We buy practical-class equipment for a group of public technical colleges, by tender.
Courses in the theory of machines need a bench-top, hand-worked teaching model of a balanced manipulator, the pantograph arm used for handling loads.

1. We need 200 a year. This is a middle-priced product: it must last in class, but it is not an instrument.
2. The arm works in one upright plane. Lift and reach each have their own control. Students must see every joint from the front and work out how the links move. No power supply.
3. The gripping end carries a 0.1 kg practice load. Everywhere in its field it must offer at least 60 mm of lift and 85 mm of reach.
4. At its lowest, the gripping end leaves at least 80 mm clear beneath it for the load and its hanger.
5. Lift is worked with the fingers. Reach is worked with one hand, without the base shifting on the bench. Once set, the arm stays put with hands off, loaded or empty.
6. Students lean on things. A hand pressing on the gripping end with 50 N downward or 20 N sideways, or forcing the lift control hard with the fingers at the end of its travel, must not bend anything for good. The unit may tip first.
7. Parked, it fits a shelf space 350 mm long, 225 mm deep and 320 mm high. It weighs no more than 3.5 kg, so that one person can carry it in one hand.
8. It stands free on a smooth laboratory bench, unclamped, and leaves no marks.
9. A college technician can take it apart and rebuild it with ordinary hand tools. Fasteners are standard metric sizes.

## Design

## What a student's hand does to the arm

The 0.1 kg load is small; the 50 N hand sets the sizes. I place the boom's pivots A, B and C in line, with A–B 74 mm and B–C 140 mm. A push at the fork reaches joint D, where the arm is steered, multiplied by about 214/74: 50 × 2.9 = 145 N. That figure sizes the lever and the strut.

## Steering the pantograph

| Choice | Options | Decision |
|---|---|---|
| Guiding D | upright and level slides, or a pivoted lever with a sleeve on it | Lever. D must rise about 30 mm at mid reach, which is 24 turns of an M8 screw acting directly. Through the lever it takes 10 mm, or 8 turns. |
| Holding the lift | counterweight or screw | Screw. The load changes the moment at A by up to 1 N × 0.29 m = 0.29 N m, so a fixed weight balances only one case. |
| Holding the reach | constant drag or lock | Lock. Links and load push the sleeve with about 7 N, and I allow 10 N. A drag that holds this makes the hand push about 20 N the other way. |
| Rod ends | M6 threaded spigots or full-diameter brazed ends | Brazed: about 215 MPa against 990 MPa, worked out below. |

The lever has a price. It tilts from 2° below level to 19° above, so the load pushes the sleeve along it at full lift, and the fork moves in arcs.

## A short hanging rod for room under the fork

B–D and C–E are both 68 mm and D–E is 140 mm, a parallelogram. For exact copying of D's path, the fork's tips would hang 68 × 214/74 = 197 mm below C. At the lowest, longest position that leaves only about 57 mm above the bench. I hang them 149 mm below C, which leaves 96 mm. The cost is that the fork no longer copies D to one scale: lift is multiplied by about 2.9 and reach by 2.2.

At the lowest, longest position the hanging rod folds to 41° from the parallel rod. In a clevis 15.5 mm deep it would run 2.9 mm into the web at E. The clevises at C and E are therefore 22 mm deep, from the web's outer face to the pin, which leaves 20 × 0.663 − 10.5 × 0.749 − 4 = 1.4 mm.

## The lever and its brazed hubs

The lever pivots at F on the column. The strut pushes at G, 28 mm out, and the sleeve runs from 67 to 110 mm on a rod that ends at 124 mm. A start at 52 mm would leave only 42 mm of lift at shortest reach. At full reach D stands 83 mm beyond G.

- Moment at G: 145 N × 83 mm = 12.0 N m.
- At the hub's face, 10 mm out: 145 × 73 = 10.6 N m. On the 7.95 mm guide rod (section modulus 49 mm³) that is 215 MPa. On an M6 root of 4.77 mm it would be 990 MPa. Links, load and the push along the lever add about a quarter to both.
- Boom at B's hub face: 50 N × 130 mm = 6.5 N m, or 130 MPa on an 8 mm rod.
- Strut: 145 × 111/28 = 575 N, plus up to 70 N from links and load and 40 N from the push along the lever. I size for 700 N.

Rods enter the hubs' cross holes at full diameter and stop 5.2 mm from the axis, clear of the 10 mm bore. Hubs, rods and clevises are silver brazed in flat jigs that set the centre distances. The pivot bores are reamed afterwards, so brazing heat cannot spoil them.

## Lift: eight turns of a screw

An M8 × 1.25 spindle turns in a brass lower barrel and drives a tapped upper barrel. Its lead angle is 3.2°, against a friction angle of about 6.6° at a friction value of 0.1, so it holds by itself. At 70 N the 31 mm thumbwheel needs about 0.12 N m, or 0.12/0.0155 = 7.7 N at the rim.

A dog screw running in a 4 mm waist ends the travel both ways. A hand can twist the wheel with about 1 N m. At the stop that gives 1,000 N mm/0.9 mm = 1,100 N, the 0.9 mm being the effective radius of thread and stop friction together. It acts 2.7 mm off the axis of the waist: 1,100 × 2.7/6.3 + 1,100/12.6 = 560 MPa. That calls for quenched and tempered 42CrMo4, which yields at about 750 MPa.

The spindle's shoulder bears on an acetal washer over 19 mm². At 700 N that is 37 MPa, below acetal's yield of about 65 MPa; hands off, 70 N gives 4 MPa.

## Reach: a sleeve that slides freely or is locked

D stands 38.5 mm above the lever. When the fork leads, the 24 mm sleeve jams only above a friction value of 24/(2 × 38.5) = 0.31. PTFE-lined bushes run at 0.08 to 0.2. A thumb screw with a nylon tip locks the sleeve from the rear; finger-tight it should hold about 35 N. A dog screw in a 45 mm slot gives the 43 mm stroke.

## Eight pivots built alike

Each pivot has a brass pin of 7.95 mm and two flanged acetal bushes pressed into the hub. The M6 cap nuts seat on the pin's shoulders, which stand 0.4 mm wider than the bare cheeks, so tightening them does not pinch the joint. At D one pin carries the slider's clevis, both flat links and the parallel rod.

## Column, brackets and base

The column is stock 20 × 20 slotted profile. The strut's thrust acts 55 mm in front of it, so two spring pins per bracket, set in the profile's solid corners, stop the brackets sliding. The 280 × 200 × 10 mm base adds 1.5 kg low down and stands on four rubber feet.

## Materials and processes at 200 a year

No piece justifies a mould or die at this volume.

| Pieces | Material | Process |
|---|---|---|
| Base | aluminium 6061 | milled, powder coated |
| Column | aluminium 6063 | stock profile, sawn, drilled, tapped |
| Two brackets, flat links | DC01, 2 mm | laser-cut, brackets bent, reamed, powder coated |
| Clevises, fork | DC01, 2 mm | laser-cut, bent, brazed, brass plated |
| Hubs | S355 | turned, cross-drilled, brazed |
| Plain rods | C45, 8 mm | ends turned, brazed |
| Guide rod | 42CrMo4 | turned, slotted, ground |
| Spindle | 42CrMo4, tempered | turned, threaded |
| Sleeve, stem, barrels, thumbwheel, pins | brass C360 | turned |
| Pivot bushes | acetal | turned, reamed in place |
| Thrust washer | acetal | laser-cut |

Bought: column cap, corner brackets, hammer nuts, screws, washers, spring pins, cap nuts, lined bushes, lock screw, feet and pinch label. There are no cables or hoses.

## Building and stripping it

1. Braze, ream and finish the links.
2. Screw the column to the base. Slide the brackets down its slots, tighten them, drive the spring pins and fit the cap.
3. Build the strut and pin it at H.
4. Bush the lever, add the sleeve, and pin it at F and G.
5. Pin the links at B, the boom at A, the parallel rod at D and the hanging rod at C and E.

Stripping reverses this with hex keys and spanners; the brackets are levered off their spring pins. The brazed links stay whole.

## Check against the brief

| Need | Verdict |
|---|---|
| 200 a year, middle price | processes suit the volume; not costed, which must be done before the tender |
| Lasting in class | not shown: wear of bushes and lift thread needs an endurance test |
| 0.1 kg load | missed as drawn: nothing on the fork holds it; a cross pin must be added |
| Two controls, joints in view | met; the lock and the set screws sit at the rear |
| 60 mm lift everywhere | met at nominal sizes: at shortest reach the fork's tips rise from 158 to 97 mm below A, which is 61 mm; 87 mm at mid reach, 113 mm at longest. Some 0.2 mm lost at the lift stop uses up the spare 1 mm, so it needs tolerances |
| 85 mm reach | met: at full lift the fork runs from 163 to 249 mm out from A, which is 86 mm; 93 mm at the lowest |
| 80 mm beneath | met: 96 mm |
| Lift by fingers | met: about 7.7 N at the rim |
| Reach by one hand, base still | not shown, only estimated: at full lift and short reach, loaded, I estimate 12 to 16 N. On a 6 mm base the unit would skid or tip at 14 to 16 N. The 10 mm base adds 0.6 kg and raises the lower limit to 14 × 3.0/2.4 = 17.5 N. At full lift and longest reach the unit tips at about 29 N × 130 mm/216 mm = 17.5 N too. That is only 9% above the hardest push I estimate, so it must be tried on a smooth bench; if it shifts, the base must grow to 12 mm, adding 0.3 kg |
| Stays put | lift met; reach only with the lock tightened, to be tested |
| 50 N, 20 N, forced lift control | rods and spindle are below yield at 50 N and 1 N m: guide rod 270 of about 415 MPa (annealed), boom 130 of 340, spindle 560 of 750; the sideways push, the brazed joints, the stop screw's dog and the lower bracket's screws (700 N × 55 mm = 38.5 N m) are to be worked out, then tested. At full reach either push can tip the unit |
| Shelf space | met, parked low and short: 293 × 200 × 284 mm, within 350 × 225 × 320 mm |
| 3.5 kg | met: 1.6 kg of aluminium, 0.9 kg of steel, 0.3 kg of brass and 0.2 kg of small parts make 3.0 kg |
| Free-standing, no marks | rubber feet; grip to be tested; marking not shown until a non-marking grade is specified and tried |
| Hand tools | met for dismantling, with standard metric fasteners; new pivot bushes also need a press and an 8 mm reamer. That stays open: supply spare links ready bushed, or ask the buyer |

Other weak spots: with the lock open, the sleeve can run away at full lift and at the lowest, longest position. One hand must then hold and lock it at once; if a trial shows that it can't, the lock needs a lever. The fork leans up to 35° with its rod. At the lowest, longest position, the hanging rod comes within 1.4 mm of the clevis at E, which can pinch skin. The long cheeks of the clevises at C and E bend more easily under the sideways push than short ones would. At any depth the rod folds in between the cheeks and can nip a finger on their edges, so the base carries a pinch warning. The hazard remains until those edges are guarded. At full lift and reach the unit stands 367 mm high.

design.py (build123d, millimetres) builds the pieces and their assembly, and ends with product, the parts list, where each made piece names the folder of its shop programs. Its other words: bodies: what moves as one, the first standing still; joins: how the copies of a body hold; joints: a tree, each at 0 in the pose drawn; after: joints that move first; holds_by: the pair that keeps a setting, or hand, or load; flexible: thin and springy; stops: copies that meet at the end of a range; loops: pins that close a linkage; couples: gears, screws, belts and cables; order: each copy with the way it comes from, and how far; show: about six seconds of the product at work; comes_out: pulls right out; carries: the load of its use; yearly: how many are made in a year; spec: the ratings, loads, sizes and flows of such a product; tools: tool points with their payload. Part 1 of 2:

FILE: design.py
"""Bench-top teaching model of a balanced manipulator: a pantograph with a screw strut for lift and a sliding sleeve for reach."""
import math

from build123d import *


# Screws, threads and fits
M3, M3_PITCH, M3_CORE = 3, 0.5, 2.5
M4, M4_PITCH, M4_CORE, M4_CLEAR = 4, 0.7, 3.3, 4.5
M5, M5_PITCH, M5_CORE, M5_CLEAR = 5, 0.8, 4.2, 5.5
M6, M6_PITCH = 6, 1
M8, M8_PITCH, M8_CORE = 8, 1.25, 6.8  # the lift thread, greased and self-locking
SHORT_SCREW, LONG_SCREW = 8, 10  # ISO 7380
BUTTON_HEAD = 7.6, 2.2, 0.33, 3.1, 2.5  # ISO 7380 M4: diameter, height, rim, top, key
SCREW_WASHER_D, SCREW_WASHER_BORE, SCREW_WASHER_T = 9, 4.3, 0.8  # ISO 7089 M4
WEB_WASHER_D, WEB_WASHER_T = 12, 1  # ISO 7093 M4
FOOT_SCREW, FOOT_HEAD_D, FOOT_KEY = 20, 11.2, 3  # ISO 10642 M5
DOG_SCREW, DOG_D, DOG_L, DOG_KEY = 6, 2, 1.5, 1.5  # ISO 4028 M3, the shortest with the long dog
DOG_PROUD = 0.6  # it is set this far above the surface, at the rear
LONG_DOG_SCREW, LONG_DOG_D, LONG_DOG_L, LONG_DOG_KEY = 8, 2.5, 2, 2  # ISO 4028 M4
NUT_AF, NUT_HEX, NUT_DOME_D, NUT_H, NUT_THREAD = 10, 4.8, 9.5, 12, 7.2  # DIN 1587 M6
HAMMER_L, HAMMER_W, HAMMER_T, HAMMER_BEVEL, HAMMER_NECK = 10, 5.8, 3.1, 1, 1.3  # hammer nut for slot 6
PIN_LEAD, PIN_TAPER, PIN_SLOT = 0.4, 0.2, 0.3  # ISO 8752
DRILL_POINT = 118
EDGE = 0.3  # broken edges and lead-ins
LEAD = 0.5  # lead-in of brazed and threaded ends
RUNNING = 0.05  # play of a shaft in its reamed bore
PLASTIC_PRESS = 0.08  # interference of acetal in metal
COAT = 0.1  # room for the powder coat on two faces
SHEET_ROOM = 0.4  # room along a pivot for the coat and oversize of a pair of cheeks or links
BRAZE_GAP = 0.05

# Base
BASE_L, BASE_W, BASE_T = 280, 200, 10
BASE_CORNER, BASE_ROUND = 1.5, 1
FOOT_SINK_D = 11.6  # takes the ISO 10642 M5 head below the surface
RUBBER_D, RUBBER_SOLE, RUBBER_H = 10, 8.4, 3  # the feet keep it from sliding when the fork is pushed
POCKET_D, POCKET_H, POCKET_INSET = 10.5, 2.5, 9  # for the feet
BASE_UNDER = RUBBER_H - POCKET_H
BASE_TOP = BASE_UNDER + BASE_T
LABEL_L, LABEL_W, LABEL_T, LABEL_CORNER = 50, 25, 0.2, 2  # pinch warning
LABEL_X, LABEL_Y = 225, -75  # at the front, below the hanging rod

# Column: stock T-slot profile 20 x 20, slot 6, with its end cap
COLUMN, COLUMN_H, COLUMN_X, COLUMN_CORNER = 20, 271, 31, 1.5
SLOT_W, SLOT_LIP, SLOT_VEE = 6.2, 1.6, 0.4
SLOT_ROOM, SLOT_SIDE, SLOT_DEPTH = 11, 3.4, 6.3
COLUMN_TAP = 14
CAP_T, CAP_CORNER = 2, 0.5
CAP_PEG, CAP_PEG_D = 8, 4.3  # pushed into the core
CORNER_LEG, CORNER_W, CORNER_T, CORNER_RIB, CORNER_HOLE, CORNER_NOTCH = 20, 20, 3.5, 3, 12, 1.6

# Sheet pieces
SHEET, BEND_R = 2, 1
NARROW = 18  # inside the brackets
WIDE = NARROW + 2 * SHEET + SHEET_ROOM  # inside the clevises, with room for both flat links at D
BRACKET_CORNER = 8
UPPER_H, UPPER_REACH, UPPER_PIVOT = 135, 37.5, 27
A_BELOW_TOP, AF = 10, 107
UPPER_SCREWS, UPPER_DOWELS = (30, 100), 65  # below its top edge
LOWER_ABOVE_BASE, LOWER_REACH, LOWER_WEB_H, LOWER_NOSE_H, LOWER_KNEE = 52, 68, 45, 35, 30
LOWER_PIVOT, H_BELOW_TOP = 55, 14
LOWER_SCREWS, LOWER_DOWELS = (9, 22, 37), 30  # below its top edge
DOWEL_D, DOWEL_L, DOWEL_SPAN = 2, 6, 14.6  # two spring pins set each bracket's height and carry the strut's thrust
DOWEL_IN, DOWEL_DRILL = 3, 3.3  # in the column's solid corners
LINK_W = 20
CLEVIS_W = 21
CLEVIS_PIN = 22  # from the web's outer face, alike at C and E, with room for the hanging rod's swing
STRUT_PIN = 15.5  # from the web's outer face to G
SLIDER_PIN = 16.5  # from the web's outer face to D
FORK_W, FORK_INSIDE, FORK_H = 22, 21, 25
PILOT_D, WIDE_PILOT_D, PILOT_H, PILOT_PLAY = 6, 10, 2.5, 0.2  # a clevis or the fork is brazed on its pilot

# Pivots: a pin through both cheeks, and two flanged bushes pressed into the hub
HUB_D = 20.5
BORE, HUB_BORE = 8, 10  # H7, reamed in line in a jig: cheeks once bent, hubs once brazed, bushes once pressed in
HUB_SEAT = 5.2  # from the axis to a rod's end in the hub's cross hole
FLANGE_D, FLANGE_T = 21.5, 1.5
SPIGOT_L = 5
END_PLAY = 0.3
HUB_L, WIDE_HUB_L = (inside - 2 * FLANGE_T - END_PLAY for inside in (NARROW - COAT, WIDE))
PIN_L, WIDE_PIN_L = (inside + 2 * SHEET + SHEET_ROOM for inside in (NARROW, WIDE))  # the cap nuts seat on its shoulders
PIN_END, RELIEF_D, RELIEF_W = 6.5, 4.6, 1.5  # its M6 ends

# Linkage
ROD_D = 8
SOCKET_D = ROD_D + 2 * BRAZE_GAP
AB, BC = 74, 140
BD = 68  # also C to E: a true parallelogram with one common pin at D
E_TO_FORK = 56
FG, LEVER_L = 28, 124
BOOM_ANGLE, LINK_LEAN = 4.6, 2.3

# Slider
SLEEVE_D, SLEEVE_L = 17, 24  # long enough for two bushes and the lock between them
BUSH_D, BUSH_L, BUSH_LEAD, BUSH_EDGE, BUSH_JOINT = 10, 8, 0.6, 0.2, 0.18  # wrapped bush 8 x 10 x 8 in an H7 bore
STEM_D, STEM_FOOT = 16.5, 3
SLIDER_H = 38.5  # from the lever's axis to D, square to the lever
STEM_TOP = SLIDER_H - SLIDER_PIN
GUIDE_D = ROD_D - 0.05  # ground, f7 once plated
REACH_MID, REACH_TRAVEL = 88.5, 43  # the sleeve's middle from F, and its stroke
STOP_SLOT_W, STOP_SLOT_FLOOR, STOP_SLOT_ANGLE = 2.5, 2.7, 45  # in the lever's rear flank, below its middle
SLEEVE_DOG_AT, LOCK_AT = -2, 1.5  # from the sleeve's middle, between the bushes
LOCK_L, LOCK_HEAD_D, LOCK_HEAD_T, LOCK_KNURLS = 6, 12, 4, 24  # M4 thumb screw at the rear of the sleeve
LOCK_TIP_D, LOCK_TIP_OUT, LOCK_TIP_IN = 2, 1, 0.9  # its nylon tip

# Strut; heights are from H, at mid travel
STRUT_MID, LIFT_TRAVEL = 122, 10
LOWER_D, LOWER_FOOT, LOWER_MOUTH = 15, 11, 40
THRUST_D = 12.7
THRUST_T, THRUST_BORE, THRUST_SEAT_D = 2, 6.2, 13
JOURNAL_D, JOURNAL_CORE, JOURNAL_REAM, JOURNAL_DRILL = 6, 5.8, 19, 20  # H7, greased; depths from the barrel's mouth
SPINDLE_FOOT = 22
KEEPER_AT, KEEPER_GROOVE_D, KEEPER_GROOVE_W = 26, 3.8, 2.65  # a dog screw keeps the journal in its barrel
SPINDLE_D = M8 - 0.03
SHANK_D = M8 - 0.08  # below the thread: the wheel slides over it once it is plated and lacquered
WHEEL_D, WHEEL_T, WHEEL_AT = 31, 7, 46
DRIVE_HOLE_D, DRIVE_HOLE_L = 2.6, 2.5  # in the spindle, for the dog of the wheel's screw
UPPER_D, UPPER_L = 20, 35
ENGAGED, UPPER_TAP, STOP_AT = 10, 22, 24.5  # from the barrel's mouth: the thread at full lift, the tap, the stop screw
TIP_D, WAIST_D, COLLAR_L = 6.5, 4, 2  # the stop screw runs in a waist of the spindle's tip
STOP_GAP = 0.2  # the stop screw is set this far off the waist
UPPER_MOUTH = STRUT_MID - STRUT_PIN - UPPER_L
THREAD_FROM, THREAD_TO = UPPER_MOUTH - LIFT_TRAVEL / 2 - 2 * M8_PITCH, UPPER_MOUTH + ENGAGED + LIFT_TRAVEL / 2
WAIST_FROM, WAIST_TO = (UPPER_MOUTH + STOP_AT + end * (LIFT_TRAVEL + LONG_DOG_D) / 2 for end in (-1, 1))
SPINDLE_TOP = WAIST_TO + COLLAR_L

# Rods, from the end in a hub to the other end or shoulder
BOOM_ROD_L = AB - 2 * HUB_SEAT
LONG_ROD_L = BC - HUB_SEAT - CLEVIS_PIN
HANGER_ROD_L = BD - 2 * HUB_SEAT
FORK_ROD_L = E_TO_FORK - HUB_SEAT
LEVER_STUB_L = FG - 2 * HUB_SEAT
GUIDE_ROD_L = LEVER_L - FG - HUB_SEAT
STOP_SLOT_AT = REACH_MID + SLEEVE_DOG_AT - FG - HUB_SEAT
STOP_SLOT_L = REACH_TRAVEL + DOG_D


def way(angle):
    """The direction in the arm's plane that rises by angle from +x."""
    return Vector(math.cos(math.radians(angle)), 0, math.sin(math.radians(angle)))


def slope(line):
    return math.degrees(math.atan2(line.Z, line.X))


COLUMN_FACE, COLUMN_TOP = COLUMN_X + COLUMN / 2, BASE_TOP + COLUMN_H
UPPER_TOP, LOWER_TOP = COLUMN_TOP + CAP_T, BASE_TOP + LOWER_ABOVE_BASE
HANG_ANGLE = LINK_LEAN - 90
A = Vector(COLUMN_FACE + UPPER_PIVOT, 0, UPPER_TOP - A_BELOW_TOP)
B = A + way(BOOM_ANGLE) * AB
C = B + way(BOOM_ANGLE) * BC
D = B + way(HANG_ANGLE) * BD
E = C + way(HANG_ANGLE) * BD
F = A - Vector(0, 0, AF)
H = Vector(COLUMN_FACE + LOWER_PIVOT, 0, LOWER_TOP - H_BELOW_TOP)
LEVER_ANGLE = slope(D - F) - math.degrees(math.asin(SLIDER_H / (D - F).length))
G = F + way(LEVER_ANGLE) * FG
REACH = (D - F).dot(way(LEVER_ANGLE))
STRUT_ANGLE, LIFT = slope(G - H), (G - H).length - STRUT_MID

UP = (Align.CENTER, Align.CENTER, Align.MIN)
DOWN = (Align.CENTER, Align.CENTER, Align.MAX)


def half_section(*points):
    """The half section (radius, height) of a turned piece."""
    with BuildSketch(Plane.XZ) as section:
        with BuildLine():
            Polyline(*points, close=True)
        make_face()
    return section.sketch


def drilled(d, depth):
    """A blind hole from z = 0 downward, with the drill's point."""
    point = d / 2 / math.tan(math.radians(DRILL_POINT / 2))
    with BuildPart() as hole:
        revolve(half_section((0, 0), (d / 2, 0), (d / 2, -depth), (0, -depth - point)), Axis.Z)
    return hole.part


def socket_end(d, floor):
    """Half section of an end that is brazed into a hub's cross hole, from its middle outward."""
    return [(0, floor), (d / 2 - LEAD, floor), (d / 2, floor + LEAD)]


def pilot_end(d, shoulder):
    """Half section of a pilot for a clevis, from the shoulder to its middle."""
    r, top = d / 2, shoulder + PILOT_H
    return [(r, shoulder), (r, top - EDGE), (r - EDGE, top), (0, top)]


FEET = [(x, side * (BASE_W / 2 - POCKET_INSET)) for x in (POCKET_INSET, BASE_L - POCKET_INSET) for side in (-1, 1)]


def make_base():
    with BuildPart() as base:
        with BuildSketch():
            with Locations((BASE_L / 2, 0)):
                RectangleRounded(BASE_L, BASE_W, BASE_CORNER)
        extrude(amount=BASE_T)
        fillet(base.edges().filter_by(Plane.XY), BASE_ROUND)
        with Locations((COLUMN_X, 0, BASE_T)):
            with GridLocations(0, COLUMN + 2 * CORNER_HOLE, 1, 2):
                Hole(M4 / 2)
        with Locations(Plane((COLUMN_X, 0, 0), z_dir=(0, 0, -1))):
            CounterSinkHole(M5_CLEAR / 2, FOOT_SINK_D / 2, counter_sink_angle=90)
        with Locations(*FEET):
            Cylinder(POCKET_D / 2, POCKET_H, align=UP, mode=Mode.SUBTRACT)
    return base.part


def column_section():
    face, floor = COLUMN / 2, SLOT_ROOM / 2 - (SLOT_DEPTH - SLOT_SIDE)
    side = [(face, SLOT_W / 2), (face - SLOT_LIP, SLOT_W / 2), (face - SLOT_LIP, SLOT_ROOM / 2), (face - SLOT_SIDE, SLOT_ROOM / 2), (face - SLOT_DEPTH, floor), (face - SLOT_DEPTH, SLOT_VEE)]
    with BuildSketch() as section:
        RectangleRounded(COLUMN, COLUMN, COLUMN_CORNER)
        with PolarLocations(0, 4):
            Polygon(*side, (face - SLOT_DEPTH - SLOT_VEE, 0), *[(x, -y) for x, y in reversed(side)], align=None, mode=Mode.SUBTRACT)
        Circle(M5_CORE / 2, mode=Mode.SUBTRACT)
    return section.sketch


COLUMN_DOWELS = [(side * DOWEL_SPAN / 2, top - below - BASE_TOP) for top, below in ((UPPER_TOP, UPPER_DOWELS), (LOWER_TOP, LOWER_DOWELS)) for side in (-1, 1)]


def make_column():
    with BuildPart() as column:
        extrude(column_section(), amount=COLUMN_H)
        Cylinder(M5 / 2, COLUMN_TAP, align=UP, mode=Mode.SUBTRACT)
        with Locations(*[Plane((COLUMN / 2, y, z), z_dir=(1, 0, 0)) for y, z in COLUMN_DOWELS]):
            add(drilled(DOWEL_D, DOWEL_DRILL), mode=Mode.SUBTRACT)
    return column.part


def make_column_cap():
    """Bought: its peg is pushed into the column's core."""
    with BuildPart() as cap:
        Cylinder(CAP_PEG_D / 2, CAP_PEG, align=DOWN)
        chamfer(cap.edges().sort_by(Axis.Z)[0], LEAD)
        with BuildSketch():
            RectangleRounded(COLUMN, COLUMN, CAP_CORNER)
        extrude(amount=CAP_T)
    return cap.part


def channel_section(plane, inside, legs):
    """A U bent from sheet; the web's outer face lies on the plane's x axis."""
    with BuildSketch(plane) as section:
        Rectangle(inside + 2 * SHEET, legs, align=(Align.CENTER, Align.MIN))
        fillet(section.vertices().group_by(Axis.Y)[0], BEND_R + SHEET)
        with Locations((0, SHEET)):
            Rectangle(inside, legs, align=(Align.CENTER, Align.MIN), mode=Mode.SUBTRACT)
        fillet([corner for corner in section.vertices() if abs(corner.Y - SHEET) < 1e-6], BEND_R)
    return section.sketch


def bracket(cheek, pivots, screws, dowels):
    """A channel with its web on x = 0 and its top edge on z = 0."""
    reach, height = max(x for x, z in cheek), -min(z for x, z in cheek)
    with BuildPart() as channel:
        extrude(channel_section(Plane((0, 0, 0), (0, 1, 0), (0, 0, -1)), NARROW, reach), amount=height, dir=(0, 0, -1))
        with BuildSketch(Plane.XZ) as outline:
            Polygon(*cheek, align=None)
            fillet(outline.vertices().group_by(Axis.X)[-1], BRACKET_CORNER)
            with Locations(*pivots):
                Circle(BORE / 2, mode=Mode.SUBTRACT)
        extrude(amount=NARROW, both=True, mode=Mode.INTERSECT)
        with BuildSketch(Plane.YZ):
            with Locations(*[(0, -below) for below in screws]):
                Circle(M4_CLEAR / 2)
            with Locations((0, -dowels)), GridLocations(DOWEL_SPAN, 0, 2, 1):
                Circle(DOWEL_D / 2)
        extrude(amount=SHEET + BEND_R, mode=Mode.SUBTRACT)
    return channel.part


UPPER_CHEEK = [(0, -UPPER_H), (UPPER_REACH, -UPPER_H), (UPPER_REACH, 0), (0, 0)]
UPPER_PIVOTS = [(UPPER_PIVOT, -A_BELOW_TOP), (UPPER_PIVOT, -A_BELOW_TOP - AF)]
LOWER_CHEEK = [(0, -LOWER_WEB_H), (SHEET + BEND_R, -LOWER_WEB_H), (LOWER_KNEE, -LOWER_NOSE_H), (LOWER_REACH, -LOWER_NOSE_H), (LOWER_REACH, 0), (0, 0)]
LOWER_PIVOTS = [(LOWER_PIVOT, -H_BELOW_TOP)]


def make_upper_bracket():
    return bracket(UPPER_CHEEK, UPPER_PIVOTS, UPPER_SCREWS, UPPER_DOWELS)


def make_lower_bracket():
    return bracket(LOWER_CHEEK, LOWER_PIVOTS, LOWER_SCREWS, LOWER_DOWELS)


def yoke(inside, width, height, pilot):
    """A U with round ends: the web on z = 0, a cheek to each side in y."""
    with BuildPart() as u:
        extrude(channel_section(Plane.YZ, inside, height), amount=width / 2, both=True)
        with BuildSketch(Plane.XZ):
            SlotOverall(2 * height, width, rotation=90)
        extrude(amount=inside, both=True, mode=Mode.INTERSECT)
        Cylinder((pilot + PILOT_PLAY) / 2, SHEET, align=UP, mode=Mode.SUBTRACT)
    return u.part


def make_fork():
    return yoke(FORK_INSIDE, FORK_W, FORK_H, PILOT_D)


def pinned_yoke(pin_height, pilot):
    with BuildPart() as clevis:
        add(yoke(WIDE, CLEVIS_W, pin_height + CLEVIS_W / 2, pilot))
        with Locations(Plane((0, 0, pin_height), z_dir=(0, 1, 0))):
            Hole(BORE / 2)
    return clevis.part


def make_clevis():
    return pinned_yoke(CLEVIS_PIN, PILOT_D)


def make_slider_clevis():
    return pinned_yoke(SLIDER_PIN, WIDE_PILOT_D)


def make_strut_clevis():
    return pinned_yoke(STRUT_PIN, WIDE_PILOT_D)


def make_flat_link():
    """It turns on the pins at B (the origin) and D."""
    with BuildPart() as link:
        with BuildSketch():
            with Locations((BD / 2, 0)):
                SlotCenterToCenter(BD, LINK_W)
        extrude(amount=SHEET)
        with Locations((0, 0), (BD, 0)):
            Hole(BORE / 2)
    return link.part


def hub(length, sockets):
    """A drum about z, cross-drilled from +x into its bore for one rod, or right through for two."""
    with BuildPart() as drum:
        Cylinder(HUB_D / 2, length)
        Hole(HUB_BORE / 2)
        chamfer(drum.edges().filter_by(GeomType.CIRCLE), EDGE)
        with Locations(Plane.YZ.offset(HUB_D / 2)):
            Hole(SOCKET_D / 2, sockets * HUB_D / 2)
    return drum.part


def make_end_hub():
    return hub(HUB_L, 1)


def make_middle_hub():
    return hub(HUB_L, 2)


def make_wide_end_hub():
    return hub(WIDE_HUB_L, 1)


def make_wide_middle_hub():
    return hub(WIDE_HUB_L, 2)


def ring(outside, bore, height):
    with BuildPart() as body:
        Cylinder(outside / 2, height, align=UP)
        Hole(bore / 2)
    return body.part


def pivot_pin(length):
    """A journal about z, with an M6 end for a cap nut beyond each shoulder."""
    r, shoulder = (BORE - RUNNING) / 2, length / 2
    tip = shoulder + PIN_END
    end = [(r, shoulder - EDGE), (r - EDGE, shoulder), (RELIEF_D / 2, shoulder), (RELIEF_D / 2, shoulder + RELIEF_W),
           (M6 / 2, shoulder + RELIEF_W), (M6 / 2, tip - LEAD), (M6 / 2 - LEAD, tip), (0, tip)]
    with BuildPart() as journal:
        revolve(half_section(*[(x, -z) for x, z in reversed(end)], *end), Axis.Z)
    return journal.part


def make_pivot_pin():
    return pivot_pin(PIN_L)


def make_wide_pivot_pin():
    return pivot_pin(WIDE_PIN_L)


def make_pivot_bush():
    with BuildPart() as bush:
        Cylinder(FLANGE_D / 2, FLANGE_T, align=UP)
        Cylinder((HUB_BORE + PLASTIC_PRESS) / 2, SPIGOT_L, align=DOWN)
        chamfer(bush.edges().sort_by(Axis.Z)[0], EDGE)
        Hole(BORE / 2)
        chamfer(bush.faces().sort_by(Axis.Z)[-1].edges(), EDGE)
    return bush.part


def plain_rod(d, length):
    with BuildPart() as rod:
        Cylinder(d / 2, length, align=UP)
        chamfer(rod.edges().filter_by(GeomType.CIRCLE), LEAD)
    return rod.part


def clevis_rod(length):
    """A rod with a pilot at its outer end."""
    with BuildPart() as rod:
        revolve(half_section(*socket_end(ROD_D, 0), (ROD_D / 2, length), *pilot_end(PILOT_D, length)), Axis.Z)
    return rod.part


def make_boom_rod():
    return plain_rod(ROD_D, BOOM_ROD_L)


def make_hanger_rod():
    return plain_rod(ROD_D, HANGER_ROD_L)


def make_lever_stub():
    return plain_rod(ROD_D, LEVER_STUB_L)


def make_long_rod():
    return clevis_rod(LONG_ROD_L)


def make_fork_rod():
    return clevis_rod(FORK_ROD_L)


def make_guide_rod():
    """The slot in its rear flank, clear of the bushes' track and the lock's, ends the sleeve's travel."""
    with BuildPart() as rod:
        add(plain_rod(GUIDE_D, GUIDE_ROD_L))
        with BuildSketch(Plane((0, STOP_SLOT_FLOOR, STOP_SLOT_AT), (0, 0, 1), (0, 1, 0))):
            SlotOverall(STOP_SLOT_L, STOP_SLOT_W)
        extrude(amount=GUIDE_D / 2, mode=Mode.SUBTRACT)
    return rod.part


def make_sleeve():
    """A bush sits in each end; the lock screw and the dog screw pass its rear wall between them. The stem stands at -x."""
    with BuildPart() as sleeve:
        Cylinder(SLEEVE_D / 2, SLEEVE_L)
        Hole(BUSH_D / 2)
        chamfer(sleeve.edges().filter_by(GeomType.CIRCLE), EDGE)
        with Locations(Plane((0, 0, LOCK_AT), z_dir=(0, 1, 0))):
            Cylinder(M4 / 2, SLEEVE_D, align=UP, mode=Mode.SUBTRACT)
        with Locations(Plane((0, 0, SLEEVE_DOG_AT), z_dir=Vector(0, 1, 0).rotate(Axis.Z, -STOP_SLOT_ANGLE))):
            Cylinder(M3 / 2, SLEEVE_D, align=UP, mode=Mode.SUBTRACT)
    return sleeve.part


def make_stem():
    """Its saddle lies on the sleeve, whose axis is x; its pilot takes the clevis."""
    r = STEM_D / 2
    with BuildPart() as stem:
        revolve(half_section((0, STEM_FOOT), (r, STEM_FOOT), (r, STEM_TOP - EDGE), (r - EDGE, STEM_TOP), *pilot_end(WIDE_PILOT_D, STEM_TOP)), Axis.Z)
        with Locations(Plane.YZ):
            Hole(SLEEVE_D / 2 + BRAZE_GAP)
    return stem.part


def make_lower_barrel():
    """Its neck is brazed into the hub at H (the origin); it is the spindle's bearing, and its mouth takes the thrust washer."""
    r = LOWER_D / 2
    with BuildPart() as barrel:
        revolve(half_section(*socket_end(ROD_D, HUB_SEAT), (ROD_D / 2, LOWER_FOOT), (r - EDGE, LOWER_FOOT), (r, LOWER_FOOT + EDGE), (r, LOWER_MOUTH), (0, LOWER_MOUTH)), Axis.Z)
        with Locations((0, 0, LOWER_MOUTH)):
            add(drilled(JOURNAL_CORE, JOURNAL_DRILL), mode=Mode.SUBTRACT)
            CounterBoreHole(JOURNAL_D / 2, THRUST_SEAT_D / 2, THRUST_T, JOURNAL_REAM)
        with Locations(Plane.XZ.shift_origin((0, 0, KEEPER_AT))):
            Cylinder(M3 / 2, LOWER_D, align=DOWN, mode=Mode.SUBTRACT)
    return barrel.part


def make_thrust_washer():
    return ring(THRUST_D, THRUST_BORE, THRUST_T)


def make_spindle():
    """From the foot: journal with keeper groove, thrust shoulder, wheel seat, M8 thread, tip with the stop's waist."""
    r, s, j, k, t, w = (d / 2 for d in (SPINDLE_D, SHANK_D, JOURNAL_D - RUNNING, KEEPER_GROOVE_D, TIP_D, WAIST_D))
    low, high = KEEPER_AT - KEEPER_GROOVE_W / 2, KEEPER_AT + KEEPER_GROOVE_W / 2
    with BuildPart() as spindle:
        revolve(half_section(
            (0, SPINDLE_FOOT), (j - EDGE, SPINDLE_FOOT), (j, SPINDLE_FOOT + EDGE),
            (j, low), (k, low), (k, high), (j, high),
            (j, LOWER_MOUTH), (s, LOWER_MOUTH), (s, THREAD_FROM - LEAD), (r, THREAD_FROM), (r, THREAD_TO - (r - t)), (t, THREAD_TO),
            (t, WAIST_FROM), (w, WAIST_FROM), (w, WAIST_TO), (t, WAIST_TO),
            (t, SPINDLE_TOP - EDGE), (t - EDGE, SPINDLE_TOP), (0, SPINDLE_TOP)), Axis.Z)
        with Locations(Plane((0, s, WHEEL_AT + WHEEL_T / 2), z_dir=(0, 1, 0))):
            add(drilled(DRIVE_HOLE_D, DRIVE_HOLE_L), mode=Mode.SUBTRACT)
    return spindle.part


def make_thumbwheel():
    """A dog screw from the rear of the rim keys it to the spindle."""
    with BuildPart() as wheel:
        Cylinder(WHEEL_D / 2, WHEEL_T, align=UP)
        Hole(M8 / 2)
        chamfer(wheel.edges().filter_by(GeomType.CIRCLE), EDGE)
        with Locations(Plane((0, 0, WHEEL_T / 2), z_dir=(0, 1, 0))):
            Cylinder(M4 / 2, WHEEL_D, align=UP, mode=Mode.SUBTRACT)
    return wheel.part


def make_upper_barrel():
    """The spindle's nut, tapped from its mouth (z = 0); with the stop screw out of its rear wall, the spindle screws right out."""
    r = UPPER_D / 2
    with BuildPart() as barrel:
        revolve(half_section((0, 0), (r - EDGE, 0), (r, EDGE), (r, UPPER_L - EDGE), (r - EDGE, UPPER_L), *pilot_end(WIDE_PILOT_D, UPPER_L)), Axis.Z)
        Hole(M8_CORE / 2)
        Cylinder(M8 / 2, UPPER_TAP, align=UP, mode=Mode.SUBTRACT)
        with Locations(Plane((0, 0, STOP_AT), z_dir=(0, 1, 0))):
            Cylinder(M4 / 2, UPPER_D, align=UP, mode=Mode.SUBTRACT)
    return barrel.part


def make_corner_bracket():
    """Bought: one leg on z = 0 toward +y, the other up the face y = 0, and a rib at each side."""
    with BuildPart() as corner:
        with BuildSketch(Plane.YZ):
            Polygon((0, 0), (CORNER_LEG, 0), (CORNER_LEG, CORNER_T), (CORNER_T, CORNER_LEG), (0, CORNER_LEG), align=None)
        extrude(amount=CORNER_W / 2, both=True)
        with Locations((0, CORNER_T, CORNER_T)):
            Box(CORNER_W - 2 * CORNER_RIB, CORNER_LEG, CORNER_LEG, align=(Align.CENTER, Align.MIN, Align.MIN), mode=Mode.SUBTRACT)
        with Locations(Plane((0, CORNER_HOLE, 0)), Plane((0, 0, CORNER_HOLE), z_dir=(0, 1, 0))):
            Hole(M4_CLEAR / 2)
        with BuildSketch(Plane((0, CORNER_T, CORNER_T), (1, 0, 0), (0, 1, 1)).offset(CORNER_LEG / 4)):
            Ellipse(CORNER_W / 2 - CORNER_RIB + LEAD, CORNER_NOTCH)
        extrude(amount=CORNER_LEG / 2, mode=Mode.SUBTRACT)
    return corner.part


def make_cap_nut():
    r, corner = NUT_AF / 2, NUT_AF / math.sqrt(3)
    bevel = (corner - r) * math.tan(math.radians(30))
    with BuildPart() as nut:
        with BuildSketch():
            RegularPolygon(r, 6, major_radius=False, rotation=90)
        extrude(amount=NUT_HEX)
        revolve(half_section((0, 0), (r - 0.1, 0), (corner + 0.1, bevel), (corner + 0.1, NUT_HEX - bevel), (r - 0.1, NUT_HEX), (0, NUT_HEX)), Axis.Z, mode=Mode.INTERSECT)
        with BuildSketch(Plane.XZ):
            with BuildLine():
                Polyline((0, NUT_H), (0, NUT_HEX), (NUT_DOME_D / 2, NUT_HEX), (NUT_DOME_D / 2, NUT_H - NUT_DOME_D / 2))
                CenterArc((0, NUT_H - NUT_DOME_D / 2), NUT_DOME_D / 2, 0, 90)
            make_face()
        revolve(axis=Axis.Z)
        Cylinder(M6 / 2, NUT_THREAD, align=UP, mode=Mode.SUBTRACT)
    return nut.part


def key_socket(across, top, depth):
    with BuildPart() as socket:
        with BuildSketch(Plane.XY.offset(top)):
            RegularPolygon(across / 2, 6, major_radius=False)
        extrude(amount=-depth)
    return socket.part


def make_button_screw(length):
    head_d, head_h, rim, top, key = BUTTON_HEAD
    with BuildPart() as screw:
        Cylinder(M4 / 2, length, align=DOWN)
        chamfer(screw.edges().sort_by(Axis.Z)[0], LEAD)
        with BuildSketch(Plane.XZ):
            with BuildLine():
                Polyline((top / 2, head_h), (0, head_h), (0, 0), (head_d / 2, 0), (head_d / 2, rim))
                RadiusArc((top / 2, head_h), (head_d / 2, rim), M4)
            make_face()
        revolve(axis=Axis.Z)
        add(key_socket(key, head_h, key * 0.6), mode=Mode.SUBTRACT)
    return screw.part


def make_foot_screw():
    with BuildPart() as screw:
        revolve(half_section((0, 0), (FOOT_HEAD_D / 2, 0), (M5 / 2, (M5 - FOOT_HEAD_D) / 2), (M5 / 2, LEAD - FOOT_SCREW), (M5 / 2 - LEAD, -FOOT_SCREW), (0, -FOOT_SCREW)), Axis.Z)
        add(key_socket(FOOT_KEY, 0, FOOT_KEY * 0.6), mode=Mode.SUBTRACT)
    return screw.part


def dog_point_screw(d, length, dog_d, dog_l, key):
    with BuildPart() as screw:
        Cylinder(d / 2, length - dog_l, align=DOWN)
        Cylinder(dog_d / 2, length, align=DOWN)
        add(key_socket(key, 0, key * 0.8), mode=Mode.SUBTRACT)
    return screw.part


def make_dog_screw():
    return dog_point_screw(M3, DOG_SCREW, DOG_D, DOG_L, DOG_KEY)


def make_long_dog_screw():
    return dog_point_screw(M4, LONG_DOG_SCREW, LONG_DOG_D, LONG_DOG_L, LONG_DOG_KEY)


def make_lock_screw():
    """Bought: the thread stands on z = 0, round the seat of its tip."""
    with BuildPart() as screw:
        with Locations((0, 0, LOCK_L)):
            Cylinder(LOCK_HEAD_D / 2, LOCK_HEAD_T, align=UP)
        chamfer(screw.edges().filter_by(GeomType.CIRCLE), LEAD)
        with BuildSketch(Plane.XY.offset(LOCK_L)):
            with PolarLocations(LOCK_HEAD_D / 2, LOCK_KNURLS):
                RegularPolygon(EDGE, 4)
        extrude(amount=LOCK_HEAD_T, mode=Mode.SUBTRACT)
        Cylinder(M4 / 2, LOCK_L, align=UP)
        Cylinder(LOCK_TIP_D / 2, LOCK_TIP_IN, align=UP, mode=Mode.SUBTRACT)
    return screw.part


def make_lock_tip():
    with BuildPart() as tip:
        Cylinder(LOCK_TIP_D / 2, LOCK_TIP_OUT + LOCK_TIP_IN, align=UP)
    return tip.part


def make_screw_washer():
    return ring(SCREW_WASHER_D, SCREW_WASHER_BORE, SCREW_WASHER_T)


def make_web_washer():
    return ring(WEB_WASHER_D, SCREW_WASHER_BORE, WEB_WASHER_T)


def make_rubber_foot():
    with BuildPart() as foot:
        Cone(RUBBER_SOLE / 2, RUBBER_D / 2, RUBBER_H, align=DOWN)
    return foot.part


def make_pinch_label():
    """Bought: it sticks to the base."""
    with BuildPart() as label:
        with BuildSketch():
            RectangleRounded(LABEL_L, LABEL_W, LABEL_CORNER)
        extrude(amount=LABEL_T)
    return label.part


def make_sleeve_bush():
    """Rolled from lined strip; its joint is at -y, away from the load."""
    with BuildPart() as bush:
        Cylinder(BUSH_D / 2, BUSH_L, align=UP)
        chamfer(bush.edges().filter_by(GeomType.CIRCLE), BUSH_LEAD, BUSH_LEAD * math.tan(math.radians(20)), reference=bush.faces().filter_by(GeomType.CYLINDER)[0])
        Hole(ROD_D / 2)
        chamfer(bush.edges(Select.LAST).filter_by(GeomType.CIRCLE), BUSH_EDGE)
        Box(BUSH_JOINT, BUSH_D, BUSH_L, align=(Align.CENTER, Align.MAX, Align.MIN), mode=Mode.SUBTRACT)
    return bush.part


def make_hammer_nut():
    """Its shoulders bear on z = 0 under the slot's lips; the slot runs along x."""
    with BuildPart() as nut:
        with BuildSketch(Plane.YZ) as head:
            Rectangle(HAMMER_L, HAMMER_T, align=(Align.CENTER, Align.MAX))
            chamfer(head.vertices().group_by(Axis.Y)[0], HAMMER_BEVEL)
        extrude(amount=HAMMER_W / 2, both=True)
        with BuildSketch() as plan:
            Rectangle(HAMMER_W, HAMMER_L)
            fillet([v for v in plan.vertices() if v.X * v.Y > 0], HAMMER_W * 0.45)
        extrude(amount=-HAMMER_T, mode=Mode.INTERSECT)
        with BuildSketch() as neck:
            Rectangle(HAMMER_W, HAMMER_W)
            fillet([v for v in neck.vertices() if v.X * v.Y > 0], HAMMER_W * 0.45)
        extrude(amount=HAMMER_NECK)
        Hole(M4 / 2)
    return nut.part


def make_spring_pin(d, length):
    """As fitted; its wall is a fifth of its diameter."""
    with BuildPart() as pin:
        Cylinder(d / 2, length, align=DOWN)
        chamfer(pin.edges().filter_by(GeomType.CIRCLE), PIN_LEAD, PIN_TAPER)
        Hole(d / 2 - d / 5)
        Box(PIN_SLOT, d, length, align=(Align.CENTER, Align.MAX, Align.MAX), mode=Mode.SUBTRACT)
    return pin.part


def along(point, angle, distance=0):
    """z along a link at angle, distance from point; y stays across the arm."""
    return Pos(point + way(angle) * distance) * Rot(0, 90 - angle, 0)


def across(point, angle=0, y=0):
    """z along a pivot, toward +y from y; x along a link at angle."""
    return Pos(point + Vector(0, y, 0)) * Rot(0, -angle, 0) * Rot(-90, 0, 0)


def outward(point, y):
    """Both sides of a pivot, front first: z points away from the arm's plane, from y off it."""
    return [Pos(point + Vector(0, side * y, 0)) * Rot(-90 * side, 0, 0) for side in (-1, 1)]

# Pivots 1 to 4 are narrow and 5 to 8 wide: place, hub length and pin length
PIVOTS = {
    "H": (H, HUB_L, PIN_L), "F": (F, HUB_L, PIN_L), "A": (A, HUB_L, PIN_L), "B": (B, HUB_L, PIN_L),
    "G": (G, WIDE_HUB_L, WIDE_PIN_L), "D": (D, HUB_L, WIDE_PIN_L), "C": (C, WIDE_HUB_L, WIDE_PIN_L), "E": (E, WIDE_HUB_L, WIDE_PIN_L),
}
SLEEVE_AT = F + way(LEVER_ANGLE) * REACH
LOCK = SLEEVE_AT + way(LEVER_ANGLE) * LOCK_AT
STEM_ANGLE = LEVER_ANGLE + 90
FLIP = Rot(180, 0, 0)

if __name__ == "__main__":
    short_screw, long_screw, hammer_nut, screw_washer = make_button_screw(SHORT_SCREW), make_button_screw(LONG_SCREW), make_hammer_nut(), make_screw_washer()
    corner_bracket, end_hub, wide_middle_hub, long_rod, clevis, flat_link = make_corner_bracket(), make_end_hub(), make_wide_middle_hub(), make_long_rod(), make_clevis(), make_flat_link()
    narrow_pin, wide_pin, pivot_bush, cap_nut, web_washer = make_pivot_pin(), make_wide_pivot_pin(), make_pivot_bush(), make_cap_nut(), make_web_washer()
    rubber_foot, sleeve_bush, dog_screw, long_dog_screw, dowel = make_rubber_foot(), make_sleeve_bush(), make_dog_screw(), make_long_dog_screw(), make_spring_pin(DOWEL_D, DOWEL_L)

    corners = [Pos(COLUMN_X, 0, BASE_TOP) * Rot(0, 0, turn) * Pos(0, COLUMN / 2, 0) for turn in (180, 0)]
    upright_holes = [corner * Pos(0, 0, CORNER_HOLE) * Rot(-90, 0, 0) * Rot(0, 0, 90) for corner in corners]
    corner_holes = upright_holes + [corner * Pos(0, CORNER_HOLE, 0) for corner in corners]
    web_holes = [along(Vector(COLUMN_FACE, 0, top - below), 0) for top, screws in ((UPPER_TOP, UPPER_SCREWS), (LOWER_TOP, LOWER_SCREWS)) for below in screws]
    sleeve, to_slot = along(SLEEVE_AT, LEVER_ANGLE), Rot(0, 0, -STOP_SLOT_ANGLE)
    dogs = [across(H + way(STRUT_ANGLE) * KEEPER_AT, y=LOWER_D / 2 + DOG_PROUD), sleeve * to_slot * Pos(0, SLEEVE_D / 2 + DOG_PROUD, SLEEVE_DOG_AT) * Rot(-90, 0, 0)]

    assembly = Compound(children=[
        Pos(0, 0, BASE_UNDER) * make_base(),  # Base-1
        *[Pos(x, y, RUBBER_H) * rubber_foot for x, y in FEET],  # Rubber foot
        Pos(LABEL_X, LABEL_Y, BASE_TOP) * make_pinch_label(),  # Pinch label-1
        Pos(COLUMN_X, 0, BASE_TOP) * make_column(),  # Column-1
        Pos(COLUMN_X, 0, COLUMN_TOP) * make_column_cap(),  # Column cap-1
        Pos(COLUMN_X, 0, BASE_UNDER + (FOOT_SINK_D - FOOT_HEAD_D) / 2) * FLIP * make_foot_screw(),  # Foot screw-1
        *[corner * corner_bracket for corner in corners],  # Corner bracket
        *[hole * Pos(0, 0, CORNER_T) * screw_washer for hole in corner_holes],  # Screw washer
        *[hole * Pos(0, 0, CORNER_T + SCREW_WASHER_T) * long_screw for hole in corner_holes],  # Corner screw
        *[hole * Pos(0, 0, -SLOT_LIP) * hammer_nut for hole in upright_holes + web_holes],  # Hammer nut
        Pos(COLUMN_FACE, 0, UPPER_TOP) * make_upper_bracket(),  # Upper bracket-1
        Pos(COLUMN_FACE, 0, LOWER_TOP) * make_lower_bracket(),  # Lower bracket-1
        *[hole * Pos(0, 0, SHEET) * web_washer for hole in web_holes],  # Web washer
        *[hole * Pos(0, 0, SHEET + WEB_WASHER_T) * short_screw for hole in web_holes],  # Bracket screw
        *[along(Vector(COLUMN_FACE, y, BASE_TOP + z), 0, DOWEL_L - DOWEL_IN) * Rot(0, 0, 90) * dowel for y, z in COLUMN_DOWELS],  # Bracket dowel
        across(H, STRUT_ANGLE) * end_hub,  # End hub-1
        along(H, STRUT_ANGLE) * make_lower_barrel(),  # Lower barrel-1
        along(H, STRUT_ANGLE, LOWER_MOUTH - THRUST_T) * make_thrust_washer(),  # Thrust washer-1
        along(H, STRUT_ANGLE) * make_spindle(),  # Spindle-1
        along(H, STRUT_ANGLE, WHEEL_AT) * make_thumbwheel(),  # Thumbwheel-1
        across(H + way(STRUT_ANGLE) * (WHEEL_AT + WHEEL_T / 2), y=SHANK_D / 2 + LONG_DOG_SCREW - LONG_DOG_L) * long_dog_screw,  # Wheel screw-1
        along(H, STRUT_ANGLE, UPPER_MOUTH + LIFT) * make_upper_barrel(),  # Upper barrel-1
        across(H + way(STRUT_ANGLE) * (UPPER_MOUTH + LIFT + STOP_AT), y=WAIST_D / 2 + STOP_GAP + LONG_DOG_SCREW) * long_dog_screw,  # Stop screw-1
        along(G, STRUT_ANGLE, -STRUT_PIN) * make_strut_clevis(),  # Strut clevis-1
        across(F, LEVER_ANGLE) * end_hub,  # End hub-2
        along(F, LEVER_ANGLE, HUB_SEAT) * make_lever_stub(),  # Lever stub-1
        across(G, LEVER_ANGLE) * wide_middle_hub,  # Wide middle hub-1
        along(G, LEVER_ANGLE, HUB_SEAT) * to_slot * make_guide_rod(),  # Guide rod-1
        sleeve * make_sleeve(),  # Sleeve-1
        *[sleeve * Pos(0, 0, start) * Rot(0, 0, 180) * sleeve_bush for start in (-SLEEVE_L / 2, SLEEVE_L / 2 - BUSH_L)],  # Sleeve bush
        along(SLEEVE_AT, STEM_ANGLE) * make_stem(),  # Stem-1
        along(D, STEM_ANGLE, -SLIDER_PIN) * make_slider_clevis(),  # Slider clevis-1
        across(LOCK, y=GUIDE_D / 2 + LOCK_TIP_OUT) * make_lock_screw(),  # Lock screw-1
        across(LOCK, y=GUIDE_D / 2) * make_lock_tip(),  # Lock tip-1
        *[place * dog_screw for place in dogs],  # Dog screw
        across(A, BOOM_ANGLE) * end_hub,  # End hub-3
        along(A, BOOM_ANGLE, HUB_SEAT) * make_boom_rod(),  # Boom rod-1
        across(B, BOOM_ANGLE) * make_middle_hub(),  # Middle hub-1
        *[along(pivot, BOOM_ANGLE, HUB_SEAT) * long_rod for pivot in (B, D)],  # Long rod
        across(D, BOOM_ANGLE) * end_hub,  # End hub-4
        *[across(B, HANG_ANGLE, y) * flat_link for y in (-NARROW / 2 - SHEET, NARROW / 2)],  # Flat link
        across(C, HANG_ANGLE) * make_wide_end_hub(),  # Wide end hub-1
        along(C, HANG_ANGLE, HUB_SEAT) * make_hanger_rod(),  # Hanger rod-1
        across(E, HANG_ANGLE) * wide_middle_hub,  # Wide middle hub-2
        along(E, HANG_ANGLE, HUB_SEAT) * make_fork_rod(),  # Fork rod-1
        along(E, HANG_ANGLE, E_TO_FORK) * Rot(0, 0, 90) * make_fork(),  # Fork-1
        *[along(pivot, BOOM_ANGLE, -CLEVIS_PIN) * clevis for pivot in (C, E)],  # Clevis
        *[across(pivot) * narrow_pin for pivot in (H, F, A, B)],  # Pivot pin
        *[across(pivot) * wide_pin for pivot in (G, D, C, E)],  # Wide pivot pin
        *[side * pivot_bush for pivot, hub_l, pin_l in PIVOTS.values() for side in outward(pivot, hub_l / 2)],  # Pivot bush
        *[side * cap_nut for pivot, hub_l, pin_l in PIVOTS.values() for side in outward(pivot, pin_l / 2)],  # Cap nut
    ])


def made(name, material, finish, **more):
    return {name: {"folder": name.lower().replace(" ", "_"), "material": material, "finish": finish, **more}}


def thread(male, d, pitch, low, high):
    return [{"male": male, "d": d, "pitch": pitch, "from": [0, 0, low], "to": [0, 0, high]}]


def pair(name, pivot):
    """The front and the rear copy of a piece at a pivot."""
    front = 2 * list(PIVOTS).index(pivot) + 1
    return [f"{name}-{front}", f"{name}-{front + 1}"]


def pin_threads(length):
    return [end for side in (-1, 1) for end in thread(True, M6, M6_PITCH, side * (length / 2 + RELIEF_W), side * (length / 2 + PIN_END))]


def pin(pivot):
    """The pin of a pivot, and its front and rear cap nut."""
    k = list(PIVOTS).index(pivot)
    return [f"Pivot pin-{k + 1}" if k < 4 else f"Wide pivot pin-{k - 3}", *pair("Cap nut", pivot)]


def bushes(*pivots):
    return [bush for pivot in pivots for bush in pair("Pivot bush", pivot)]


def put(copies, direction=None, travel=30):
    step = {"put": [copies] if isinstance(copies, str) else copies}
    return step if direction is None else {**step, "from": list(direction), "travel": travel}


def bush_pivots(*pivots):
    """A bush is pressed into each face of these hubs."""
    return [put(bushes(*pivots)[0::2], FRONT), put(bushes(*pivots)[1::2], REAR)]


def close_pivot(pivot):
    """The pin goes through cheeks and bushes, and takes its two cap nuts."""
    journal, front, rear = pin(pivot)
    return [put(journal, FRONT, 45), put(front, FRONT), put(rear, REAR)]


def hung(bracket_copy, washers, screws, nuts, facing):
    """A bracket with its screws started in their hammer nuts slides down the column's slot, and is tightened there."""
    started = [put(bracket_copy), put(washers, facing, 80), put(screws, facing, 80), put(nuts, [-v for v in facing])]
    return [{"group": bracket_copy, "steps": started}, put(f"@{bracket_copy}", ABOVE, COLUMN_H)]


def copies_of(name, *numbers):
    return [f"{name}-{k}" for k in numbers]


def hinge(name, on, moves, pivot, **more):
    return {"name": name, "type": "hinge", "on": on, "moves": moves, "at": list(pivot), "axis": FRONT, **more}


FRONT, REAR, ABOVE, BELOW, RIGHT = (0, -1, 0), (0, 1, 0), (0, 0, 1), (0, 0, -1), (1, 0, 0)
BOOM, HANG, LEVER, STEM, STRUT = (way(angle) for angle in (BOOM_ANGLE, HANG_ANGLE, LEVER_ANGLE, STEM_ANGLE, STRUT_ANGLE))
GOLD, GREY = "#b9862e brass", "#55544f paint"
HUB_STEEL, ROD_STEEL, GUIDE_STEEL = "structural steel S355", "steel C45", "alloy steel 42CrMo4"  # free of lead, for brazing
SPINDLE_STEEL = "alloy steel 42CrMo4"  # as sold, quenched and tempered: its waist takes a hand's torque at the stop
SHEET_STEEL, BRASS, ACETAL = "steel DC01", "brass C360", "acetal (POM)"
HUBS = {"H": "End hub-1", "F": "End hub-2", "A": "End hub-3", "B": "Middle hub-1", "G": "Wide middle hub-1", "D": "End hub-4", "C": "Wide end hub-1", "E": "Wide middle hub-2"}
THUMB_SCREW = f"knurled thumb screw with nylon tip M4 x {LOCK_L}, head {LOCK_HEAD_D} x {LOCK_HEAD_T}"
LONG_DOG = {"bought": f"set screw with dog point ISO 4028 M4 x {LONG_DOG_SCREW}, with locking patch", "material": "steel", "finish": "blackened steel", "grams": 0.5, "threads": thread(True, M4, M4_PITCH, LONG_DOG_L - LONG_DOG_SCREW, 0)}
LOCK_OPEN, LOCK_OUT = 180, 6 * 360  # degrees that free the sleeve, and that take the screw off its thread
LIFT_RANGE = [end * LIFT_TRAVEL / 2 - LIFT for end in (-1, 1)]
WHEEL_RANGE = [end / M8_PITCH * 360 for end in LIFT_RANGE]
REACH_RANGE = [REACH_MID + end * REACH_TRAVEL / 2 - REACH for end in (-1, 1)]
FORK_TIP = E + HANG * (E_TO_FORK + FORK_H)
PAYLOAD = 0.1  # kg
STRUT_LOAD = 70  # newtons, from links and payload at full reach
SLEEVE_LOAD = 10  # newtons along the lever, allowed for links and payload, which give about 7
HAND_DOWN, HAND_ASIDE = 50, 20  # newtons of a hand on the fork; at full reach either tips the model

product = {
    "name": "Balanced manipulator teaching model",
    "yearly": 200,
    "pieces": {
        **made("Base", "aluminium 6061-T6", "#3a44a0 paint"),
        **made("Column", "aluminium 6063-T6", "#4a4a46 anodised aluminium"),
        **made("Upper bracket", SHEET_STEEL, GREY),
        **made("Lower bracket", SHEET_STEEL, GREY),
        **made("Flat link", SHEET_STEEL, GREY),
        **made("Clevis", SHEET_STEEL, GOLD),
        **made("Strut clevis", SHEET_STEEL, GOLD),
        **made("Slider clevis", SHEET_STEEL, GOLD),
        **made("Fork", SHEET_STEEL, GOLD),
        **made("End hub", HUB_STEEL, GOLD),
        **made("Middle hub", HUB_STEEL, GOLD),
        **made("Wide end hub", HUB_STEEL, GOLD),
        **made("Wide middle hub", HUB_STEEL, GOLD),
        **made("Boom rod", ROD_STEEL, GOLD),
        **made("Long rod", ROD_STEEL, GOLD),
        **made("Hanger rod", ROD_STEEL, GOLD),
        **made("Fork rod", ROD_STEEL, GOLD),
        **made("Lever stub", ROD_STEEL, GOLD),
        **made("Guide rod", GUIDE_STEEL, GOLD),
        **made("Sleeve", BRASS, GOLD),
        **made("Stem", BRASS, GOLD),
        **made("Lower barrel", BRASS, GOLD),
        **made("Thrust washer", ACETAL, "black plastic"),
        **made("Spindle", SPINDLE_STEEL, GOLD, threads=thread(True, M8, M8_PITCH, THREAD_FROM, THREAD_TO)),
        **made("Thumbwheel", BRASS, GOLD),
        **made("Upper barrel", BRASS, GOLD, threads=thread(False, M8, M8_PITCH, 0, UPPER_TAP)),
        **made("Pivot pin", BRASS, GOLD, threads=pin_threads(PIN_L)),  # greased
        **made("Wide pivot pin", BRASS, GOLD, threads=pin_threads(WIDE_PIN_L)),
        **made("Pivot bush", ACETAL, "white plastic"),
        "Column cap": {"bought": "end cap for profile 20 x 20, slot 6, push-in", "material": "PA6", "finish": "#2e2e2c plastic", "grams": 1},
        "Corner bracket": {"bought": "corner bracket 20 x 20 x 20 for slot 6 profile, die-cast", "material": "aluminium A380", "finish": "#4a4a46 paint", "grams": 10},
        "Hammer nut": {"bought": "hammer nut for profile 20, slot 6, M4, steel", "material": "mild steel", "finish": "zinc steel", "grams": 1.2, "threads": thread(False, M4, M4_PITCH, -HAMMER_T, HAMMER_NECK)},
        "Foot screw": {"bought": f"ISO10642 M5x{FOOT_SCREW}"},
        "Corner screw": {"bought": f"ISO7380 M4x{LONG_SCREW}", "finish": "chrome"},
        "Screw washer": {"bought": "ISO7089 M4", "finish": "chrome"},
        "Web washer": {"bought": "large or penny washer ISO7093 M4, 12 x 1, black zinc steel", "material": "mild steel", "finish": "black zinc steel", "grams": 0.77},
        "Bracket screw": {"bought": f"ISO7380 M4x{SHORT_SCREW}"},  # 2.5 N m
        "Bracket dowel": {"bought": f"slotted spring pin ISO 8752 {DOWEL_D} x {DOWEL_L}, heavy duty, 2.82 kN", "material": "spring steel", "finish": "oiled spring steel", "grams": 0.09, "flexible": True},
        "Lock screw": {"bought": THUMB_SCREW, "material": "brass", "finish": GOLD, "grams": 4.2, "threads": thread(True, M4, M4_PITCH, 0, LOCK_L)},  # finger-tight, 0.1 N m, it holds about 35 N
        "Lock tip": {"bought": THUMB_SCREW, "material": "PA6", "finish": "white nylon", "grams": 0.007},
        "Wheel screw": LONG_DOG,
        "Stop screw": LONG_DOG,
        "Dog screw": {"bought": f"set screw with dog point ISO 4028 M3 x {DOG_SCREW}, with locking patch", "material": "steel", "finish": "blackened steel", "grams": 0.2, "threads": thread(True, M3, M3_PITCH, DOG_L - DOG_SCREW, 0)},
        "Sleeve bush": {"bought": "wrapped composite bush 8 x 10 x 8", "material": "mild steel strip with sintered bronze and PTFE lining", "finish": "tin-plated steel", "grams": 1.7},
        "Rubber foot": {"bought": f"FOOT {RUBBER_D}x{RUBBER_H}"},
        "Pinch label": {"bought": f"self-adhesive warning label {LABEL_L} x {LABEL_W}, crushing of hands, ISO 7010 W024", "material": "PVC", "finish": "#f2c200 plastic", "grams": 0.3},
        "Cap nut": {"bought": "DIN1587 M6", "finish": "chrome"},  # with threadlocker, 1 N m
    },
    "bodies": {  # the pins and the thrust washer float, and are listed with a neighbour
        "frame": ["Base-1", "Column-1", "Upper bracket-1", "Lower bracket-1", *pin("H"), *pin("F"), *pin("A")],
        "strut foot": ["End hub-1", "Lower barrel-1", "Thrust washer-1", "Dog screw-1", *bushes("H")],
        "spindle": ["Spindle-1", "Thumbwheel-1", "Wheel screw-1"],
        "strut head": ["Upper barrel-1", "Stop screw-1", "Strut clevis-1", *pin("G")],
        "guide lever": ["End hub-2", "Lever stub-1", "Wide middle hub-1", "Guide rod-1", *bushes("F", "G")],
        "slider": ["Sleeve-1", "Sleeve bush-1", "Sleeve bush-2", "Stem-1", "Dog screw-2", "Slider clevis-1", *pin("D")],
        "lock screw": ["Lock screw-1", "Lock tip-1"],
        "boom": ["End hub-3", "Boom rod-1", "Middle hub-1", "Long rod-1", "Clevis-1", *bushes("A", "B"), *pin("C")],
        "flat links": ["Flat link-1", "Flat link-2", *pin("B")],
        "parallel rod": ["End hub-4", "Long rod-2", "Clevis-2", *bushes("D"), *pin("E")],
        "hanging rod": ["Wide end hub-1", "Hanger rod-1", "Wide middle hub-2", "Fork rod-1", "Fork-1", *bushes("C", "E")],
    },
    "joins": [
        *[[foot, "Base-1", "glue"] for foot in copies_of("Rubber foot", 1, 2, 3, 4)],  # by their own adhesive
        ["Pinch label-1", "Base-1", "glue"],
        ["Column cap-1", "Column-1", "press"],
        *[[f"Bracket dowel-{k}", held, "press"] for k, bracket_copy in enumerate(["Upper bracket-1"] * 2 + ["Lower bracket-1"] * 2, 1) for held in ("Column-1", bracket_copy)],
        *[[bush, drum, "press"] for pivot, drum in HUBS.items() for bush in bushes(pivot)],
        ["Sleeve bush-1", "Sleeve-1", "press"], ["Sleeve bush-2", "Sleeve-1", "press"],
        # Silver brazed by torch in flat jigs, whose pins and blocks hold hubs and clevises square and at their centres; each link is then reamed and finished as one
        ["Lower barrel-1", "End hub-1", "solder"], ["Strut clevis-1", "Upper barrel-1", "solder"],
        ["Lever stub-1", "End hub-2", "solder"], ["Lever stub-1", "Wide middle hub-1", "solder"], ["Guide rod-1", "Wide middle hub-1", "solder"],
        ["Stem-1", "Sleeve-1", "solder"], ["Slider clevis-1", "Stem-1", "solder"],
        ["Boom rod-1", "End hub-3", "solder"], ["Boom rod-1", "Middle hub-1", "solder"], ["Long rod-1", "Middle hub-1", "solder"], ["Clevis-1", "Long rod-1", "solder"],
        ["Long rod-2", "End hub-4", "solder"], ["Clevis-2", "Long rod-2", "solder"],
        ["Hanger rod-1", "Wide end hub-1", "solder"], ["Hanger rod-1", "Wide middle hub-2", "solder"], ["Fork rod-1", "Wide middle hub-2", "solder"], ["Fork-1", "Fork rod-1", "solder"],
    ],
